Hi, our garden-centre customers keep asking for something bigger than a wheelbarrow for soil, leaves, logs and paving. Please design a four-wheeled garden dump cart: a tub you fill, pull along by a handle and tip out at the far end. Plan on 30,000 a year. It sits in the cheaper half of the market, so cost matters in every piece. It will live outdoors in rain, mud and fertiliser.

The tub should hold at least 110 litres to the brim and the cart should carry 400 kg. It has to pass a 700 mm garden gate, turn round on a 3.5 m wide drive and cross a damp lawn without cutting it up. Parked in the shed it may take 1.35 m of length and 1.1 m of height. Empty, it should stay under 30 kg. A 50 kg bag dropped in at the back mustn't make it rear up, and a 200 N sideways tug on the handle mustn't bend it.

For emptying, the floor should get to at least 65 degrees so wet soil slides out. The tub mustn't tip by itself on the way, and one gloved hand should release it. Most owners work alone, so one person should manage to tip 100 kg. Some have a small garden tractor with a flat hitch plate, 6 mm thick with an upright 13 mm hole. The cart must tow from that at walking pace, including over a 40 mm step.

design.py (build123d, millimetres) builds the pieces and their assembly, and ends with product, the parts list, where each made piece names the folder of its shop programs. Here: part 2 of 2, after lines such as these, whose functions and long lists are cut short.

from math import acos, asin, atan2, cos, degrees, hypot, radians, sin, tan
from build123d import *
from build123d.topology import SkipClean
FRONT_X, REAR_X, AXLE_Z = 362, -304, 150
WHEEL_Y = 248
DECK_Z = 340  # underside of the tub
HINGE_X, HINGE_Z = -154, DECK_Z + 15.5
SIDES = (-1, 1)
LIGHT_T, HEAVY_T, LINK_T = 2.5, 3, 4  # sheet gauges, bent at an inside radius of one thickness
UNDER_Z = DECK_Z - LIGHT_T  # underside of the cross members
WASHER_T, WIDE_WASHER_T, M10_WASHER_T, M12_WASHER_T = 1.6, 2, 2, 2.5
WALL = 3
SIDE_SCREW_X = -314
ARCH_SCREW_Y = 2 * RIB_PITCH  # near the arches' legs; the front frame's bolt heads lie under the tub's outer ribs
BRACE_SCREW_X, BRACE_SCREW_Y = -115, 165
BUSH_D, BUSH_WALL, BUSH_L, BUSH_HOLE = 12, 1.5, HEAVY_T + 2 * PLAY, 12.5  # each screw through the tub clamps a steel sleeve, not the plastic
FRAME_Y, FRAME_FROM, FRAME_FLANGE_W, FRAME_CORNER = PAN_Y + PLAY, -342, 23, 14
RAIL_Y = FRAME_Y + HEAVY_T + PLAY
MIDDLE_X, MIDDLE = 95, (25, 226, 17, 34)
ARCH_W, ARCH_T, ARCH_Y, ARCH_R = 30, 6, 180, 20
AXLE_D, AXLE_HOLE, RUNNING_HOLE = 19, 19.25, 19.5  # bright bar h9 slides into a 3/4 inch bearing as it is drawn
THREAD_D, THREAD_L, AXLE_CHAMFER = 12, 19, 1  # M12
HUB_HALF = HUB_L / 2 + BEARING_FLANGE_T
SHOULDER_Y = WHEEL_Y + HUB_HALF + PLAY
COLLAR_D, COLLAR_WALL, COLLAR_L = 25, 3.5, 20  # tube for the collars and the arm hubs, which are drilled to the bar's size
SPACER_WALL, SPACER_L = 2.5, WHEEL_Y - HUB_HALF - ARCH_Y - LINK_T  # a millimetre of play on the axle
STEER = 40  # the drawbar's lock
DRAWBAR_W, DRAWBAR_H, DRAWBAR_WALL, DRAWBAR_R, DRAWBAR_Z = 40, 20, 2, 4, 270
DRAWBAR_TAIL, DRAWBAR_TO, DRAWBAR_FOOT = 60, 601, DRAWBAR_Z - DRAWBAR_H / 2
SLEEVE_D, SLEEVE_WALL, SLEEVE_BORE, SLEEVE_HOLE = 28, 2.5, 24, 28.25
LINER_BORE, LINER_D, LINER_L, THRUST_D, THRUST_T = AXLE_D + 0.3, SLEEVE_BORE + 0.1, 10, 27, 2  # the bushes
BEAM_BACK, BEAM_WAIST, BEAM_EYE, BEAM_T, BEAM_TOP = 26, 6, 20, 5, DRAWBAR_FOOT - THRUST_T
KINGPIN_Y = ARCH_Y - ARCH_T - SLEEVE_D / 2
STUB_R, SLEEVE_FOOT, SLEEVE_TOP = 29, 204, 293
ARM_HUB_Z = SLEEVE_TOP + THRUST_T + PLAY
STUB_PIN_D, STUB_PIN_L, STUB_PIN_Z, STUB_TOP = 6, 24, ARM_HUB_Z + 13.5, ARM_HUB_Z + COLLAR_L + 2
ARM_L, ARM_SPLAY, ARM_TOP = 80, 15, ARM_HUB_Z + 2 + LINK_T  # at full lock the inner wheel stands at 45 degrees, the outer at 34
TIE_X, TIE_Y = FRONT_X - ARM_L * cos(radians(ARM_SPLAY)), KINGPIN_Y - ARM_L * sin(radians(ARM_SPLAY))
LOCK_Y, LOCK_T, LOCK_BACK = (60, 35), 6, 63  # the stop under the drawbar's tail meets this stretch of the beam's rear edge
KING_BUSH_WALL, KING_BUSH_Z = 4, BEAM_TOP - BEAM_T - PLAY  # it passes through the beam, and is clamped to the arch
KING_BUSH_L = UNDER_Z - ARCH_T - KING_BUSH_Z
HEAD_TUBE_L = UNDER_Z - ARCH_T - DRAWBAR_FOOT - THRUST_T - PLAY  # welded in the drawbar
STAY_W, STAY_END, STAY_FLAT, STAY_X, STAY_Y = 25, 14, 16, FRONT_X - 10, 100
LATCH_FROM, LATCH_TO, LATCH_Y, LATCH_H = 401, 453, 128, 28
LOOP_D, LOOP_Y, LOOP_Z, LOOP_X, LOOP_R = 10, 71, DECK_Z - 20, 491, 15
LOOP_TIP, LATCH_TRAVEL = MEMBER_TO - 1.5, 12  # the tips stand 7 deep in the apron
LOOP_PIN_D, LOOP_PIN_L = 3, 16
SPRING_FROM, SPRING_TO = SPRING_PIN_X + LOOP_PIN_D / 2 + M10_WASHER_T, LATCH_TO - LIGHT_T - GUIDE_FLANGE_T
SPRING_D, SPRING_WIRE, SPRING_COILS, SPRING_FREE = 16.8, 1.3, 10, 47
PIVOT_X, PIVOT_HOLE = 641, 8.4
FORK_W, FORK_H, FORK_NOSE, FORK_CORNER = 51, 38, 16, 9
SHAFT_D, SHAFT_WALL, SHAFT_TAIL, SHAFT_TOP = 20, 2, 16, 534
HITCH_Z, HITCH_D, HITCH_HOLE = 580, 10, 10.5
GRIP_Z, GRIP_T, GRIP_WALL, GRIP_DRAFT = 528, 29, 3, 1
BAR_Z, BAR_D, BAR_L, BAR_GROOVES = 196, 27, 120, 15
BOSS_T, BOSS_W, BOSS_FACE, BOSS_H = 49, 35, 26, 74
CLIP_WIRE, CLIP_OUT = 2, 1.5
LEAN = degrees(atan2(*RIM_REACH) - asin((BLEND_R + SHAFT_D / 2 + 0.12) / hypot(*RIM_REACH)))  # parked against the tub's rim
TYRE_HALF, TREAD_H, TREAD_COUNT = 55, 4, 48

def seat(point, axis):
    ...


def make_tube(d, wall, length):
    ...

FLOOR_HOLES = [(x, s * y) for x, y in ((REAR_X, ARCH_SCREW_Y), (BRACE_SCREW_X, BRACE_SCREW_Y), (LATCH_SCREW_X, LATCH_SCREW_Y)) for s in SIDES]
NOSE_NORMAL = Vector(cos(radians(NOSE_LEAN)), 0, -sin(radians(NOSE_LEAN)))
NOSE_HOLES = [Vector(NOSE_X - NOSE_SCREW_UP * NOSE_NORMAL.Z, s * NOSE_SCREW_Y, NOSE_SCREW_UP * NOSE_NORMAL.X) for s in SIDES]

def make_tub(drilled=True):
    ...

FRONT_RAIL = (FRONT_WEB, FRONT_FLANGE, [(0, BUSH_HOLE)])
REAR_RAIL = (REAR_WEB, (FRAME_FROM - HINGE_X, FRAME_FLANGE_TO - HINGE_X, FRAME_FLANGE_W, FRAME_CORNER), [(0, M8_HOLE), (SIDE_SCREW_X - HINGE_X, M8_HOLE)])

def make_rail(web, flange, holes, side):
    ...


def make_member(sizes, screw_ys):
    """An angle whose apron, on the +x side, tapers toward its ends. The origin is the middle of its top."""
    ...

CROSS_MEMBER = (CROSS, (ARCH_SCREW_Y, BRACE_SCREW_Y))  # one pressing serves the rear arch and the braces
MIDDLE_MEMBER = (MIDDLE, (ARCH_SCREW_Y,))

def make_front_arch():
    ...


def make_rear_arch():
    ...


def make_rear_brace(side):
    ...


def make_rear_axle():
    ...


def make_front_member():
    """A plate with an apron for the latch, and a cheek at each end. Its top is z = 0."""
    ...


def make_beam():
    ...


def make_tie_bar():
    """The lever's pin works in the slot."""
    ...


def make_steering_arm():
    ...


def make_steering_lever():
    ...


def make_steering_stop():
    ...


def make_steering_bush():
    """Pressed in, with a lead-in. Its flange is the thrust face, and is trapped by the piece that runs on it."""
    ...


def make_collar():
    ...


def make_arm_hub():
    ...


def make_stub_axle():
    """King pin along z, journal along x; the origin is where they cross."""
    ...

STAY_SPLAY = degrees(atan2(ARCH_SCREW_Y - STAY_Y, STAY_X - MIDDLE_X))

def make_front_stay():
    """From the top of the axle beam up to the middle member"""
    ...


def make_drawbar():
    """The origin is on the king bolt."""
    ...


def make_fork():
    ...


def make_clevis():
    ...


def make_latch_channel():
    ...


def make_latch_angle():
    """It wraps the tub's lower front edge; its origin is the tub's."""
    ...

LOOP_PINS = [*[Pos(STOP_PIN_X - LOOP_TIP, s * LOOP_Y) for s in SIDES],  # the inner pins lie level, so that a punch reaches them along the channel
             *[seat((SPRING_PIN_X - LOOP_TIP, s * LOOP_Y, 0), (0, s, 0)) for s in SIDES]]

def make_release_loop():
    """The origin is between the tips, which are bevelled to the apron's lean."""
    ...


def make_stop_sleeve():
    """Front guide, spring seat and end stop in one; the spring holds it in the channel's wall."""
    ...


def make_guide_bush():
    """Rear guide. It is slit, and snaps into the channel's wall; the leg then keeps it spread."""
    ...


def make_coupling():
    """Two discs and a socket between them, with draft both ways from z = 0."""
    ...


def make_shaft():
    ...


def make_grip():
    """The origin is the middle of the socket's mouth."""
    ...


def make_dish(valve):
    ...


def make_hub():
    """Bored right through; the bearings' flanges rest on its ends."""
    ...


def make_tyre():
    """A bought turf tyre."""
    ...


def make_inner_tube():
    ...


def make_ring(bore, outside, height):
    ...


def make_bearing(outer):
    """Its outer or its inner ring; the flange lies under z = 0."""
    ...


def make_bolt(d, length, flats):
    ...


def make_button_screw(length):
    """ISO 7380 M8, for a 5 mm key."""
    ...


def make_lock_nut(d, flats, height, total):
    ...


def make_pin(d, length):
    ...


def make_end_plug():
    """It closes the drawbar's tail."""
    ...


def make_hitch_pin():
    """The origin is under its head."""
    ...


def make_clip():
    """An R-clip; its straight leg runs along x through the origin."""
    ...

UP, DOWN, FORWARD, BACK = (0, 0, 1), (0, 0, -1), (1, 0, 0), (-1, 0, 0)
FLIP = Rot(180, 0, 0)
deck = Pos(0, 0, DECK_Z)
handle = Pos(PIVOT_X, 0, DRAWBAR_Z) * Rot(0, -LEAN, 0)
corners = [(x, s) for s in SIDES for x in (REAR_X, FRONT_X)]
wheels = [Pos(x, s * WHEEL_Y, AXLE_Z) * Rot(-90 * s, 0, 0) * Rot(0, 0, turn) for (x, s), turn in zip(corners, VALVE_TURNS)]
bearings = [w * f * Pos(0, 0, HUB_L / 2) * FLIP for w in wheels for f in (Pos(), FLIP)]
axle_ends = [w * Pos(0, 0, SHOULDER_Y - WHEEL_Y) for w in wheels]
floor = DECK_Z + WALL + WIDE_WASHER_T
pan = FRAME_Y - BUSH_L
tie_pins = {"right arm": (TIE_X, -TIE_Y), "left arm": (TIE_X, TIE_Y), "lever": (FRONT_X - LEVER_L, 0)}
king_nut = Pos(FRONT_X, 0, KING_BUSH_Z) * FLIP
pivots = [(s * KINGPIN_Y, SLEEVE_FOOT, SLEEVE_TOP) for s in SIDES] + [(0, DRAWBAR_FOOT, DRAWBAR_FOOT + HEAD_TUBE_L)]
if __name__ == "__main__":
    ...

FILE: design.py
    # M8 fastenings: screw, seat of its head, way the head faces, grip
    bolts = {
        "rear arch": [("Button screw 30", (*p, floor), UP, floor - UNDER_Z + ARCH_T) for p in FLOOR_HOLES[:2]],
        "braces": [("Button screw 25", (*p, floor), UP, floor - UNDER_Z + LINK_T) for p in FLOOR_HOLES[2:4]],
        "latch": [("Button screw 25", (*p, floor), UP, floor - UNDER_Z + LIGHT_T) for p in FLOOR_HOLES[4:]],
        "nose": [("Button screw 20", p + (0, 0, DECK_Z) - NOSE_NORMAL * (WALL + WIDE_WASHER_T), -NOSE_NORMAL, WALL + WIDE_WASHER_T + LIGHT_T) for p in NOSE_HOLES],
        "sides": [("Button screw 20", (SIDE_SCREW_X, s * pan, HINGE_Z), (0, -s, 0), BUSH_L + HEAVY_T) for s in SIDES],
        "hinge": [("Button screw 25", (HINGE_X, s * pan, HINGE_Z), (0, -s, 0), 2 * BUSH_L + HEAVY_T) for s in SIDES],
        "stay feet": [("Bolt 20", (STAY_X, s * STAY_Y, BEAM_TOP + HEAVY_T), UP, HEAVY_T + BEAM_T) for s in SIDES],
        "stay heads": [("Bolt 20", (MIDDLE_X, s * ARCH_SCREW_Y, DECK_Z), UP, LIGHT_T + HEAVY_T) for s in SIDES],
        "front arch": [("Bolt 25", (FRONT_X, s * ARCH_SCREW_Y, DECK_Z), UP, LIGHT_T + ARCH_T) for s in SIDES],
        **{name: [("Bolt 25", (*p, ARM_TOP + BUSH_L + WASHER_T), UP, WASHER_T + BUSH_L + LINK_T)] for name, p in tie_pins.items()},
    }
    rows = [(where, screw, seat(point, axis), grip) for where, sets in bolts.items() for screw, point, axis, grip in sets]
    WIDE, LINED = 8, 12  # the first screws pass through the tub: in its floor and front with a sleeve and a wide washer, in its sides with a bush
    heads = lambda name: [place for _, screw, place, _ in rows if screw == name]
    tails = [place * Pos(0, 0, -grip) * FLIP for _, _, place, grip in rows]

    tyre, inner_tube, hub, outer_dish, inner_dish = make_tyre(), make_inner_tube(), make_hub(), make_dish(True), make_dish(False)
    stub, arm, liner, collar = make_stub_axle(), make_steering_arm(), make_steering_bush(), make_collar()
    washer, washer_10, washer_12 = make_ring(8.4, 16, WASHER_T), make_ring(10.5, 20, M10_WASHER_T), make_ring(13, 24, M12_WASHER_T)
    nut, bush = make_lock_nut(8, 13, 6.8, 9.2), make_tube(BUSH_D, BUSH_WALL, BUSH_L)
    assembly = Compound(children=[
        deck * make_tub(),  # Tub-1
        Pos(HINGE_X, -FRAME_Y, HINGE_Z) * make_rail(*REAR_RAIL, -1),  # Right rear rail-1
        Pos(HINGE_X, FRAME_Y, HINGE_Z) * make_rail(*REAR_RAIL, 1),  # Left rear rail-1
        *[Pos(x, 0, DECK_Z) * make_member(*CROSS_MEMBER) for x in (REAR_X, BRACE_SCREW_X)],  # Cross member
        Pos(REAR_X, 0, UNDER_Z) * make_rear_arch(),  # Rear arch-1
        Pos(REAR_X, 0, AXLE_Z) * Rot(Z=90) * make_rear_axle(),  # Rear axle-1
        Pos(REAR_X, -ARCH_Y, AXLE_Z) * make_rear_brace(-1),  # Right brace-1
        Pos(REAR_X, ARCH_Y, AXLE_Z) * make_rear_brace(1),  # Left brace-1
        *[seat((REAR_X, s * (ARCH_Y + LINK_T), AXLE_Z), (0, s, 0)) * make_tube(COLLAR_D, SPACER_WALL, SPACER_L) for s in SIDES],  # Spacer
        Pos(HINGE_X, -RAIL_Y, HINGE_Z) * make_rail(*FRONT_RAIL, -1),  # Right rail-1
        Pos(HINGE_X, RAIL_Y, HINGE_Z) * make_rail(*FRONT_RAIL, 1),  # Left rail-1
        deck * make_front_member(),  # Front member-1
        Pos(MIDDLE_X, 0, DECK_Z) * Rot(Z=180) * make_member(*MIDDLE_MEMBER),  # Middle member-1
        Pos(FRONT_X, 0, UNDER_Z) * make_front_arch(),  # Front arch-1
        Pos(FRONT_X, 0, BEAM_TOP - BEAM_T) * make_beam(),  # Axle beam-1
        *[Pos(FRONT_X, s * KINGPIN_Y, SLEEVE_FOOT) * make_ring(SLEEVE_BORE, SLEEVE_D, SLEEVE_TOP - SLEEVE_FOOT) for s in SIDES],  # King pin sleeve
        *[seat((FRONT_X, y, z), way) * liner for y, foot, top in pivots for z, way in ((foot, UP), (top, DOWN))],  # Steering bush
        *[Pos(FRONT_X, s * KINGPIN_Y, AXLE_Z) * Rot(0, 0, 90 * s) * stub for s in SIDES],  # Stub axle
        *[seat((FRONT_X, s * (WHEEL_Y - HUB_HALF), AXLE_Z), (0, -s, 0)) * collar for s in SIDES],  # Collar
        *[seat((FRONT_X, s * KINGPIN_Y, SLEEVE_FOOT - THRUST_T), DOWN) * collar for s in SIDES],  # Collar
        *[Pos(FRONT_X, s * KINGPIN_Y, ARM_HUB_Z) * make_arm_hub() for s in SIDES],  # Arm hub
        *[Pos(FRONT_X, s * KINGPIN_Y, ARM_TOP) * Rot(Z=s * ARM_SPLAY) * (FLIP if s > 0 else Pos(Z=-LINK_T)) * arm for s in SIDES],  # Steering arm
        *[seat((FRONT_X, s * KINGPIN_Y, STUB_PIN_Z), FORWARD) * make_pin(STUB_PIN_D, STUB_PIN_L) for s in SIDES],  # Stub pin
        Pos(TIE_X, 0, ARM_TOP + (BUSH_L - LINK_T) / 2) * make_tie_bar(),  # Tie bar-1
        *[place * FLIP * bush for _, _, place, _ in rows[WIDE:LINED]],  # Pivot bush
        *[seat((HINGE_X, s * (FRAME_Y + HEAVY_T), HINGE_Z), (0, s, 0)) * bush for s in SIDES],  # Pivot bush
        *[Pos(*p, ARM_TOP) * bush for p in tie_pins.values()],  # Pivot bush
        Pos(FRONT_X, 0, KING_BUSH_Z) * make_tube(AXLE_D, KING_BUSH_WALL, KING_BUSH_L),  # King bush-1
        Pos(FRONT_X, 0, DRAWBAR_FOOT) * make_ring(SLEEVE_BORE, SLEEVE_D, HEAD_TUBE_L),  # Head tube-1
        Pos(FRONT_X, 0, ARM_TOP - LINK_T) * make_steering_lever(),  # Steering lever-1
        Pos(FRONT_X, 0, DRAWBAR_FOOT - LOCK_T) * make_steering_stop(),  # Steering stop-1
        *[Pos(STAY_X, s * STAY_Y, BEAM_TOP) * Rot(Z=-s * STAY_SPLAY) * make_front_stay() for s in SIDES],  # Front stay
        Pos(FRONT_X, 0, DRAWBAR_Z) * make_drawbar(),  # Drawbar-1
        Pos(FRONT_X - DRAWBAR_TAIL, 0, DRAWBAR_Z) * make_end_plug(),  # End plug-1
        Pos(DRAWBAR_TO, 0, DRAWBAR_Z) * make_fork(),  # Fork-1
        handle * make_coupling(),  # Coupling-1
        handle * make_shaft(),  # Handle shaft-1
        handle * Location(Plane((0, 0, SHAFT_TOP), x_dir=UP, z_dir=(0, 1, 0))) * make_clevis(),  # Clevis-1
        handle * Pos(0, 0, GRIP_Z) * make_grip(),  # Grip-1
        handle * Location(Plane((-BOSS_T / 2, 0, HITCH_Z), x_dir=UP, z_dir=FORWARD)) * make_hitch_pin(),  # Hitch pin-1
        handle * Location(Plane((BOSS_T / 2 + CLIP_OUT, 0, HITCH_Z), x_dir=UP, z_dir=BACK)) * make_clip(),  # Clip-1
        deck * make_latch_angle(),  # Latch angle-1
        Pos(0, 0, UNDER_Z) * make_latch_channel(),  # Latch channel-1
        Pos(LOOP_TIP, 0, LOOP_Z) * make_release_loop(),  # Release loop-1

        *[seat((SPRING_FROM, s * LOOP_Y, LOOP_Z), FORWARD) * make_tube(SPRING_D, SPRING_WIRE, SPRING_TO - SPRING_FROM) for s in SIDES],  # Latch spring
        *[seat((LATCH_TO - LIGHT_T, s * LOOP_Y, LOOP_Z), BACK) * make_stop_sleeve() for s in SIDES],  # Stop sleeve
        *[Location(Plane((LATCH_FROM + LIGHT_T, s * LOOP_Y, LOOP_Z), x_dir=(0, s, 0), z_dir=FORWARD)) * make_guide_bush() for s in SIDES],  # Guide bush
        *[seat((SPRING_FROM, s * LOOP_Y, LOOP_Z), BACK) * washer_10 for s in SIDES],  # Washer M10
        *[Pos(LOOP_TIP, 0, LOOP_Z) * place * make_pin(LOOP_PIN_D, LOOP_PIN_L) for place in LOOP_PINS],  # Loop pin
        *[w * tyre for w in wheels],  # Tyre
        *[w * inner_tube for w in wheels],  # Inner tube
        *[w * outer_dish for w in wheels],  # Outer dish
        *[w * FLIP * inner_dish for w in wheels],  # Inner dish
        *[w * hub for w in wheels],  # Hub
        *[b * make_bearing(True) for b in bearings],  # Bearing outer ring
        *[b * make_bearing(False) for b in bearings],  # Bearing inner ring
        *[a * washer_12 for a in axle_ends],  # Washer M12
        *[a * Pos(0, 0, M12_WASHER_T) * make_lock_nut(12, 18, 10.8, 14.4) for a in axle_ends],  # Lock nut M12
        *[h * make_button_screw(20) for h in heads("Button screw 20")],  # Button screw 20
        *[h * make_button_screw(25) for h in heads("Button screw 25")],  # Button screw 25
        *[h * make_button_screw(30) for h in heads("Button screw 30")],  # Button screw 30
        *[h * make_bolt(8, 20, 13) for h in heads("Bolt 20")],  # Bolt 20
        *[h * make_bolt(8, 25, 13) for h in heads("Bolt 25")],  # Bolt 25
        *[place * FLIP * make_ring(8.4, 24, WIDE_WASHER_T) for _, _, place, _ in rows[:WIDE]],  # Wide washer
        *[place * FLIP * Pos(Z=WIDE_WASHER_T) * make_tube(BUSH_D, BUSH_WALL, WALL) for _, _, place, _ in rows[:WIDE]],  # Tub sleeve
        *[t * washer for t in tails],  # Washer M8
        *[h * FLIP * washer for h in heads("Bolt 25")[2:]],  # Washer M8
        *[t * Pos(0, 0, WASHER_T) * nut for t in tails],  # Lock nut M8
        seat((PIVOT_X, FORK_W / 2, DRAWBAR_Z), (0, 1, 0)) * make_bolt(8, 65, 13),  # Handle bolt-1
        seat((PIVOT_X, -FORK_W / 2, DRAWBAR_Z), (0, -1, 0)) * nut,  # Lock nut M8
        Pos(FRONT_X, 0, DECK_Z) * make_bolt(10, 110, 16),  # King bolt-1
        king_nut * washer_10,  # Washer M10
        king_nut * Pos(0, 0, M10_WASHER_T) * make_lock_nut(10, 16, 8.4, 11.4),  # Lock nut M10-1
    ])

    def copies(name, *numbers):
        return [f"{name}-{n}" for n in numbers]

    def put(names, way, travel=60):
        return {"put": names.split(", ") if isinstance(names, str) else names, "from": list(way), "travel": travel}

    def fastening(where):
        """The screws, washers and nuts of one fastening, each with the way it comes from."""
        parts = []
        for i, (place, screw, at, _) in enumerate(rows):
            if place == where:
                way, n = at.z_axis.direction, sum(row[1] == screw for row in rows[:i + 1])
                under = ([f"Tub sleeve-{i + 1}", f"Wide washer-{i + 1}"] if i < WIDE else copies("Pivot bush", i + 1 - WIDE) if i < LINED
                         else copies("Washer M8", len(rows) + n - 2) if where in tie_pins else [])
                parts += [*[(c, way) for c in (*under, f"{screw}-{n}")], (f"Washer M8-{i + 1}", -way), (f"Lock nut M8-{i + 1}", -way)]
        return parts

    bolt_up = lambda *places: [put(c, way, 35 if "screw" in c or "Bolt" in c else 20) for p in places for c, way in fastening(p)]
    bolted = lambda *places: [c for p in places for c, _ in fastening(p)]
    outward = [(0, s, 0) for _, s in corners]
    wheel_parts = lambda n: [f"{c}-{n}" for c in ("Hub", "Outer dish", "Inner dish", "Tyre", "Inner tube")] + copies("Bearing outer ring", 2 * n - 1, 2 * n)
    on_axle = lambda n: [*copies("Bearing inner ring", 2 * n - 1, 2 * n), f"Washer M12-{n}", f"Lock nut M12-{n}"]
    knuckle = lambda n: [*[f"{c}-{n}" for c in ("Stub axle", "Arm hub", "Steering arm", "Stub pin")], *copies("Collar", n, n + 2), f"Pivot bush-{n + 6}"]

    def knuckle_steps(n, s):
        return [put(f"Steering bush-{2 * n - 1}", DOWN, 20), {"put": [f"Steering bush-{2 * n}"], "path": [[0, 0, LINER_L + 2], [-40, 0, 0]]},
                {"group": f"arm {n}", "steps": [{"put": [f"Arm hub-{n}"]}, put(f"Steering arm-{n}", UP, 30)]}, put(f"@arm {n}", BACK, 50),
                {"group": f"stub {n}", "steps": [{"put": [f"Stub axle-{n}"]}, put(f"Collar-{n}", (0, s, 0), 100), put(f"Collar-{n + 2}", UP, 140)]},
                put(f"@stub {n}", DOWN, 120), put(f"Stub pin-{n}", FORWARD, 40)]

    def wheel_steps(n, out):
        back = (0, -out[1], 0)
        return [{"group": f"wheel {n}", "steps": [
            {"put": [f"Hub-{n}"]}, put(f"Inner dish-{n}", back), put(f"Outer dish-{n}", out),
            # one bead is levered over the flange, the tube tucked in, and then the other bead
            {"put": [f"Inner tube-{n}"], "in_place": "opened"}, {"put": [f"Tyre-{n}"], "in_place": "opened"},
            *[put([f"Bearing outer ring-{k}", f"Bearing inner ring-{k}"], way, 20) for k, way in ((2 * n - 1, out), (2 * n, back))]]},
            put(f"@wheel {n}", out, 130), put(f"Washer M12-{n}", out, 30), put(f"Lock nut M12-{n}", out, 30)]

    def made(material, finish, *names):
        return {n: {"folder": n.lower().replace(" ", "_"), "material": material, "finish": finish} for n in names}

    BLACK, ZINC, S235, S355 = "#15171b paint", "zinc steel", "mild steel S235", "structural steel S355"
    m12 = lambda shoulder, s=1: {"male": True, "d": THREAD_D, "pitch": 1.75, "from": [s * shoulder, 0, 0], "to": [s * (shoulder + THREAD_L), 0, 0]}
    pieces = {
        **made("PP", "#12a558 plastic", "Tub"),
        **made("PP", "#2b3038 plastic", "Grip", "Coupling"),
        **made("acetal (POM)", "black plastic", "Steering bush", "Stop sleeve", "Guide bush"),
        **made(S235, BLACK, "King pin sleeve", "Steering arm", "Steering stop", "Tie bar", "Front stay", "Fork", "Latch channel"),
        # S355 sheet is the cold-forming coil S355MC (EN 10149-2), which bears an inside radius of one thickness
        **made(S355, BLACK, "Right rear rail", "Left rear rail", "Cross member", "Rear arch", "Right brace", "Left brace", "Rear axle", "Right rail", "Left rail",
               "Front member", "Middle member", "Front arch", "Axle beam", "Arm hub", "Steering lever", "Drawbar", "Head tube", "Handle shaft", "Clevis", "Latch angle"),
        **made(S235, ZINC, "Spacer", "Collar", "Hub"),
        **made(S355, ZINC, "Stub axle", "King bush", "Pivot bush", "Release loop", "Outer dish", "Inner dish"),
        **made("spring steel", ZINC, "Latch spring"),
        "Tyre": {"bought": "turf tyre for a 3.00 x 6 inch rim, 2.1 bar", "material": "rubber", "finish": "black rubber", "grams": 900},
        "Inner tube": {"bought": "inner tube for a 6 inch rim, with TR13 valve and cap", "material": "rubber", "finish": "black rubber", "grams": 150},
        "Hitch pin": {"bought": "clevis pin ISO 2341 B 10 x 55", "material": "steel", "finish": ZINC},
        "Clip": {"bought": "R-clip of 2 mm wire for a 10 mm pin", "material": "spring steel", "finish": ZINC, "flexible": True},
        "Stub pin": {"bought": "spring pin ISO 8752 6 x 24", "material": "spring steel", "finish": ZINC},
        "Loop pin": {"bought": "spring pin ISO 8752 3 x 16", "material": "spring steel", "finish": ZINC},
        "End plug": {"bought": "ribbed end plug for 40 x 20 tube", "material": "LDPE", "finish": "black plastic"},
        "Wide washer": {"bought": "wide washer ISO 7093 8.4 x 24 x 2", "material": "steel", "finish": ZINC},
        "Tub sleeve": {"bought": "compression limiter for M8, 9 x 12 x 3", "material": "steel", "finish": ZINC},
        **{f"Bearing {ring} ring": {"bought": "flanged ball bearing 3/4 x 1 3/8 inch, 2RS, sealed and greased for life", "material": "steel", "finish": ZINC} for ring in ("outer", "inner")},
        **{f"Button screw {n}": {"bought": f"ISO7380 M8x{n}", "finish": ZINC} for n in (20, 25, 30)},
        **{f"Bolt {n}": {"bought": f"ISO4017 M8x{n}", "finish": ZINC} for n in (20, 25)},
        # its plain shank carries the shaft, and its nut is drawn up only until the handle has no shake
        "Handle bolt": {"bought": "hexagon bolt ISO 4014 M8 x 65, class 10.9, zinc flake", "material": "steel", "finish": ZINC,
                        "threads": [{"male": True, "d": 8, "pitch": 1.25, "from": [0, 0, -43], "to": [0, 0, -65]}]},
        "King bolt": {"bought": "ISO4017 M10x110", "finish": ZINC},
        **{f"Washer M{d}": {"bought": f"ISO7089 M{d}", "finish": ZINC} for d in (8, 10, 12)},
        **{f"Lock nut M{d}": {"bought": f"ISO10511 M{d}", "finish": ZINC} for d in (8, 10, 12)},
    }
    pieces["Guide bush"]["flexible"] = True
    pieces["Rear axle"]["threads"] = [m12(SHOULDER_Y, s) for s in SIDES]
    pieces["Stub axle"]["threads"] = [m12(SHOULDER_Y - KINGPIN_Y)]
    WHEELS = [("right rear wheel", "tub"), ("right front wheel", "right stub"), ("left rear wheel", "tub"), ("left front wheel", "left stub")]
    leg, reach = Vector(REAR_X - HINGE_X, AXLE_Z - HINGE_Z), Vector(MIDDLE_X - MIDDLE[0] - HINGE_X, DECK_Z - MIDDLE[2] - HINGE_Z)
    left = acos((leg.dot(leg) + reach.dot(reach) - (AXLE_Z - TREAD_H / 2) ** 2) / (2 * leg.length * reach.length))
    TIP = leg.get_angle(reach) - degrees(left)  # the rear tyres roll forward under the frame until they meet the middle member
    HANDLE_DOWN = LEAN + 90 + degrees(asin((DRAWBAR_Z - GRIP_T / 2) / (GRIP_Z + BAR_Z)))  # the grip lies on the ground

    product = {
        "name": "Garden dump cart, 125 litres",
        "yearly": 30000,
        "pieces": pieces,
        "bodies": {
            "frame": ["Front member-1"],
            "tub": ["Tub-1", "Right rear rail-1", "Left rear rail-1", "Rear arch-1", "Rear axle-1", "Right brace-1", "Left brace-1", "Latch angle-1", "Latch channel-1",
                    *[c for name in ("Cross member", "Spacer", "Guide bush", "Stop sleeve", "Latch spring") for c in copies(name, 1, 2)], *copies("Pivot bush", 5, 6),
                    *bolted("rear arch", "braces", "latch", "nose", "sides", "hinge"), *on_axle(1), *on_axle(3)],
            "loop": ["Release loop-1", *copies("Loop pin", 1, 2, 3, 4), *copies("Washer M10", 1, 2)],
            "drawbar": ["Drawbar-1", "Head tube-1", "Steering lever-1", "Steering stop-1", "Fork-1", "End plug-1", *copies("Steering bush", 5, 6),
                        "Pivot bush-9", *bolted("lever"), "Handle bolt-1", f"Lock nut M8-{len(rows) + 1}"],
            "tie bar": ["Tie bar-1"],
            "right stub": [*knuckle(1), *bolted("right arm"), *on_axle(2)],
            "left stub": [*knuckle(2), *bolted("left arm"), *on_axle(4)],
            "handle": ["Handle shaft-1", "Coupling-1", "Clevis-1", "Grip-1", "Hitch pin-1", "Clip-1"],
            **{name: wheel_parts(n) for n, (name, _) in enumerate(WHEELS, 1)},
        },
        "joins": [
            # MIG welds; the rear axle's beads lie on the inner side of the arch
            *[[f"{side} rail-1", f"{member} member-1", "weld"] for side in ("Right", "Left") for member in ("Front", "Middle")],
            *[[f"{side} rear rail-1", member, "weld"] for side in ("Right", "Left") for member in copies("Cross member", 1, 2)],
            ["Front arch-1", "Axle beam-1", "weld"], ["Head tube-1", "Drawbar-1", "weld"], ["Fork-1", "Drawbar-1", "weld"], ["Clevis-1", "Handle shaft-1", "weld"],
            ["Rear axle-1", "Rear arch-1", "weld"], ["Steering lever-1", "Head tube-1", "weld"], ["Steering stop-1", "Drawbar-1", "weld"],
            *[[f"King pin sleeve-{n}", to, "weld"] for n in (1, 2) for to in ("Axle beam-1", "Front arch-1")],
            *[[collar, f"Stub axle-{n}", "weld"] for n in (1, 2) for collar in copies("Collar", n, n + 2)],
            *[[f"Steering arm-{n}", f"Arm hub-{n}", "weld"] for n in (1, 2)],
            *[[f"{dish} dish-{n}", f"Hub-{n}", "weld"] for n in range(1, 5) for dish in ("Outer", "Inner")],
            # stitch welds in the groove where the two dishes meet
            *[[f"Outer dish-{n}", f"Inner dish-{n}", "weld"] for n in range(1, 5)],
            # it is the air in the tube that presses the beads on their seats
            *[[f"Tyre-{n}", f"{dish} dish-{n}", "press"] for n in range(1, 5) for dish in ("Outer", "Inner")],
            *[[f"Bearing outer ring-{k}", f"Hub-{(k + 1) // 2}", "press"] for k in range(1, 9)],
            *[[f"Stub pin-{n}", f"{part}-{n}", "press"] for n in (1, 2) for part in ("Stub axle", "Arm hub")],
            *[[bush, tube, "press"] for n, tube in enumerate(("King pin sleeve-1", "King pin sleeve-2", "Head tube-1"), 1) for bush in copies("Steering bush", 2 * n - 1, 2 * n)],
            *[[bush, "Latch channel-1", "snap"] for bush in copies("Guide bush", 1, 2)],
            *[[pin, "Release loop-1", "press"] for pin in copies("Loop pin", 1, 2, 3, 4)],
            ["End plug-1", "Drawbar-1", "press"], ["Clip-1", "Hitch pin-1", "clamp"],
        ],
        "joints": [
            # The frame is taken as level. On the ground it pitches by up to 6 degrees about the front axle,
            # and the tub, once past its balance, comes to rest on its rear rim at 77 degrees
            {"name": "tip", "type": "hinge", "on": "frame", "moves": "tub", "at": [HINGE_X, 0, HINGE_Z], "axis": [0, -1, 0], "range": [0, TIP],
             "after": {"handle": 70, "latch": LATCH_TRAVEL}, "holds_by": "hand"},
            {"name": "latch", "type": "slide", "on": "tub", "moves": "loop", "at": [LATCH_TO, 0, LOOP_Z], "axis": FORWARD, "range": [0, LATCH_TRAVEL]},
            {"name": "steer", "type": "hinge", "on": "frame", "moves": "drawbar", "at": [FRONT_X, 0, DRAWBAR_Z], "axis": UP, "range": [-STEER, STEER], "after": {"handle": 70}},
            *[{"name": f"{side} king pin", "type": "hinge", "on": "frame", "moves": f"{side} stub", "at": [FRONT_X, s * KINGPIN_Y, BEAM_TOP], "axis": UP} for side, s in zip(("right", "left"), SIDES)],
            {"name": "tie", "type": "hinge", "on": "right stub", "moves": "tie bar", "at": [*tie_pins["right arm"], ARM_TOP], "axis": UP},
            {"name": "handle", "type": "hinge", "on": "drawbar", "moves": "handle", "at": [PIVOT_X, 0, DRAWBAR_Z], "axis": [0, 1, 0], "range": [0, HANDLE_DOWN], "holds_by": "hand"},
            *[{"name": name, "type": "hinge", "on": on, "moves": name, "at": list(w.position), "axis": [0, 1, 0]} for (name, on), w in zip(WHEELS, wheels)],
        ],
        "loops": [{"between": ["tie bar", "left stub"], "at": [*tie_pins["left arm"], ARM_TOP], "axis": UP},
                  {"between": ["tie bar", "drawbar"], "type": "slot", "along": FORWARD, "at": [*tie_pins["lever"], ARM_TOP], "axis": UP}],
        "stops": [
            {"joint": "tip", "at": 0, "between": ["Tub-1", "Front member-1"]},
            {"joint": "tip", "at": TIP, "between": ["Tyre-3", "Middle member-1"]},
            {"joint": "latch", "at": 0, "between": ["Loop pin-1", "Latch channel-1"]},
            {"joint": "latch", "at": LATCH_TRAVEL, "between": ["Washer M10-1", "Stop sleeve-1"]},
            *[{"joint": "steer", "at": s * STEER, "between": ["Steering stop-1", "Axle beam-1"]} for s in SIDES],
            {"joint": "handle", "at": 0, "between": ["Handle shaft-1", "Tub-1"]},
        ],
        "springs": [{"copy": f"Latch spring-{n}", "from": ["loop", [SPRING_FROM, s * LOOP_Y, LOOP_Z]], "to": ["tub", [SPRING_TO, s * LOOP_Y, LOOP_Z]]} for n, s in enumerate(SIDES, 1)],
        "rolls": {"along": FORWARD, "wheels": [[name, f"Tyre-{n}"] for n, (name, _) in enumerate(WHEELS, 1)]},
        # each weldment is welded and coated before anything is bolted to it
        "order": [
            {"put": ["Front member-1"]}, put("Right rail-1, Left rail-1", UP), put("Middle member-1", DOWN),
            {"group": "front axle", "steps": [
                {"put": ["Axle beam-1"]}, put(copies("King pin sleeve", 1, 2), UP), put("Front arch-1", UP, 90),
                {"group": "drawbar", "steps": [{"put": ["Drawbar-1"]}, put("Head tube-1", UP, 30), put("Steering lever-1", UP, 40), put("Steering stop-1", DOWN, 20), put("Fork-1", FORWARD),
                                               put("End plug-1", BACK, 20), put("Steering bush-5", DOWN, 20), put("Steering bush-6", UP, 20)]},
                {"put": ["@drawbar"], "path": [[-50, 0, 0], [0, 0, 15], [-300, 0, 0]]}, put("King bush-1", DOWN, 90),
                put(copies("Front stay", 1, 2), UP, 20), *bolt_up("stay feet"), *knuckle_steps(1, -1), *knuckle_steps(2, 1),
                put(copies("Pivot bush", 7, 8, 9), UP, 15), put("Tie bar-1", UP, 15), *bolt_up(*tie_pins)]},
            put("@front axle", DOWN, 80), *[put(c, way, 35) if way.Z > 0 else {"put": [c], "path": [[0, 0, -40], [80, 0, 0]]} for c, way in fastening("front arch")],
            *bolt_up("stay heads"), put("King bolt-1", UP, 110), put("Washer M10-3", DOWN, 25), put("Lock nut M10-1", DOWN, 25),
            {"group": "tub", "steps": [
                {"group": "rear frame", "steps": [{"put": ["Right rear rail-1"]}, put(copies("Cross member", 1, 2), (0, 1, 0)), put("Left rear rail-1", (0, 1, 0))]},
                {"put": ["Tub-1"]}, put("@rear frame", DOWN), *bolt_up("sides"),
                {"group": "rear axle", "steps": [{"put": ["Rear arch-1"]}, put("Rear axle-1", (0, -1, 0), 480), put("Right brace-1", (0, -1, 0), 130), put("Left brace-1", (0, 1, 0), 130)]},
                put("@rear axle", DOWN), *bolt_up("rear arch", "braces"),
                put("Latch angle-1", DOWN), *bolt_up("nose")]},
            {"put": ["@tub"], "from": UP, "travel": 250},
            put("Pivot bush-5", (0, -1, 0), 20), put("Pivot bush-6", (0, 1, 0), 20), *bolt_up("hinge"),
            # the latch is built on the bench, and bolted on with the tub shut
            {"group": "latch", "steps": [
                {"put": ["Latch channel-1"]}, put(copies("Guide bush", 1, 2), FORWARD, 10),
                *[step for n in (1, 2) for step in (
                    {"group": f"spring {n}", "steps": [{"put": [f"Stop sleeve-{n}"]}, put(f"Latch spring-{n}", BACK), put(f"Washer M10-{n}", BACK)]},
                    {"put": [f"@spring {n}"], "path": [[-3, 0, 0], [0, 0, -30]]})],
                put("Release loop-1", FORWARD, 80), put(copies("Loop pin", 1, 2), DOWN, 25), put("Loop pin-3", (0, -1, 0), 70), put("Loop pin-4", (0, 1, 0), 70)]},
            put("@latch", FORWARD, 100), *bolt_up("latch"),
            put("Spacer-1", (0, -1, 0), 120), put("Spacer-2", (0, 1, 0), 120),
            *[step for n, out in enumerate(outward, 1) for step in wheel_steps(n, out)],
            {"group": "handle", "steps": [
                {"put": ["Handle shaft-1"]}, put("Clevis-1", handle.z_axis.direction), put("Coupling-1", -handle.z_axis.direction), put("Grip-1", handle.z_axis.direction, 80),
                put("Hitch pin-1", -handle.x_axis.direction, 70), put("Clip-1", handle.z_axis.direction, 70)]},
            put("@handle", FORWARD), put("Handle bolt-1", (0, 1, 0), 70), put(f"Lock nut M8-{len(rows) + 1}", (0, -1, 0), 20),
        ],
        "show": [
            {"move": {"handle": 70}, "seconds": 0.8},
            {"move": {"roll": 400}, "seconds": 1},
            {"move": {"steer": 30}, "seconds": 0.6},
            {"move": {"steer": 0}, "seconds": 0.5},
            {"move": {"latch": LATCH_TRAVEL}, "seconds": 0.4},
            {"move": {"tip": 76}, "seconds": 1.5},
            {"move": {"tip": 0}, "seconds": 1.1},
            {"move": {"latch": 0}, "seconds": 0.3},
        ],
        "carries": [{"on": ["Tub-1"], "newtons": 3900, "at": [0, 0, DECK_Z + WALL]}],  # the rated 400 kg is spread over the floor
        "spec": {"size": [1215, 595, None], "grams": 21300},
    }
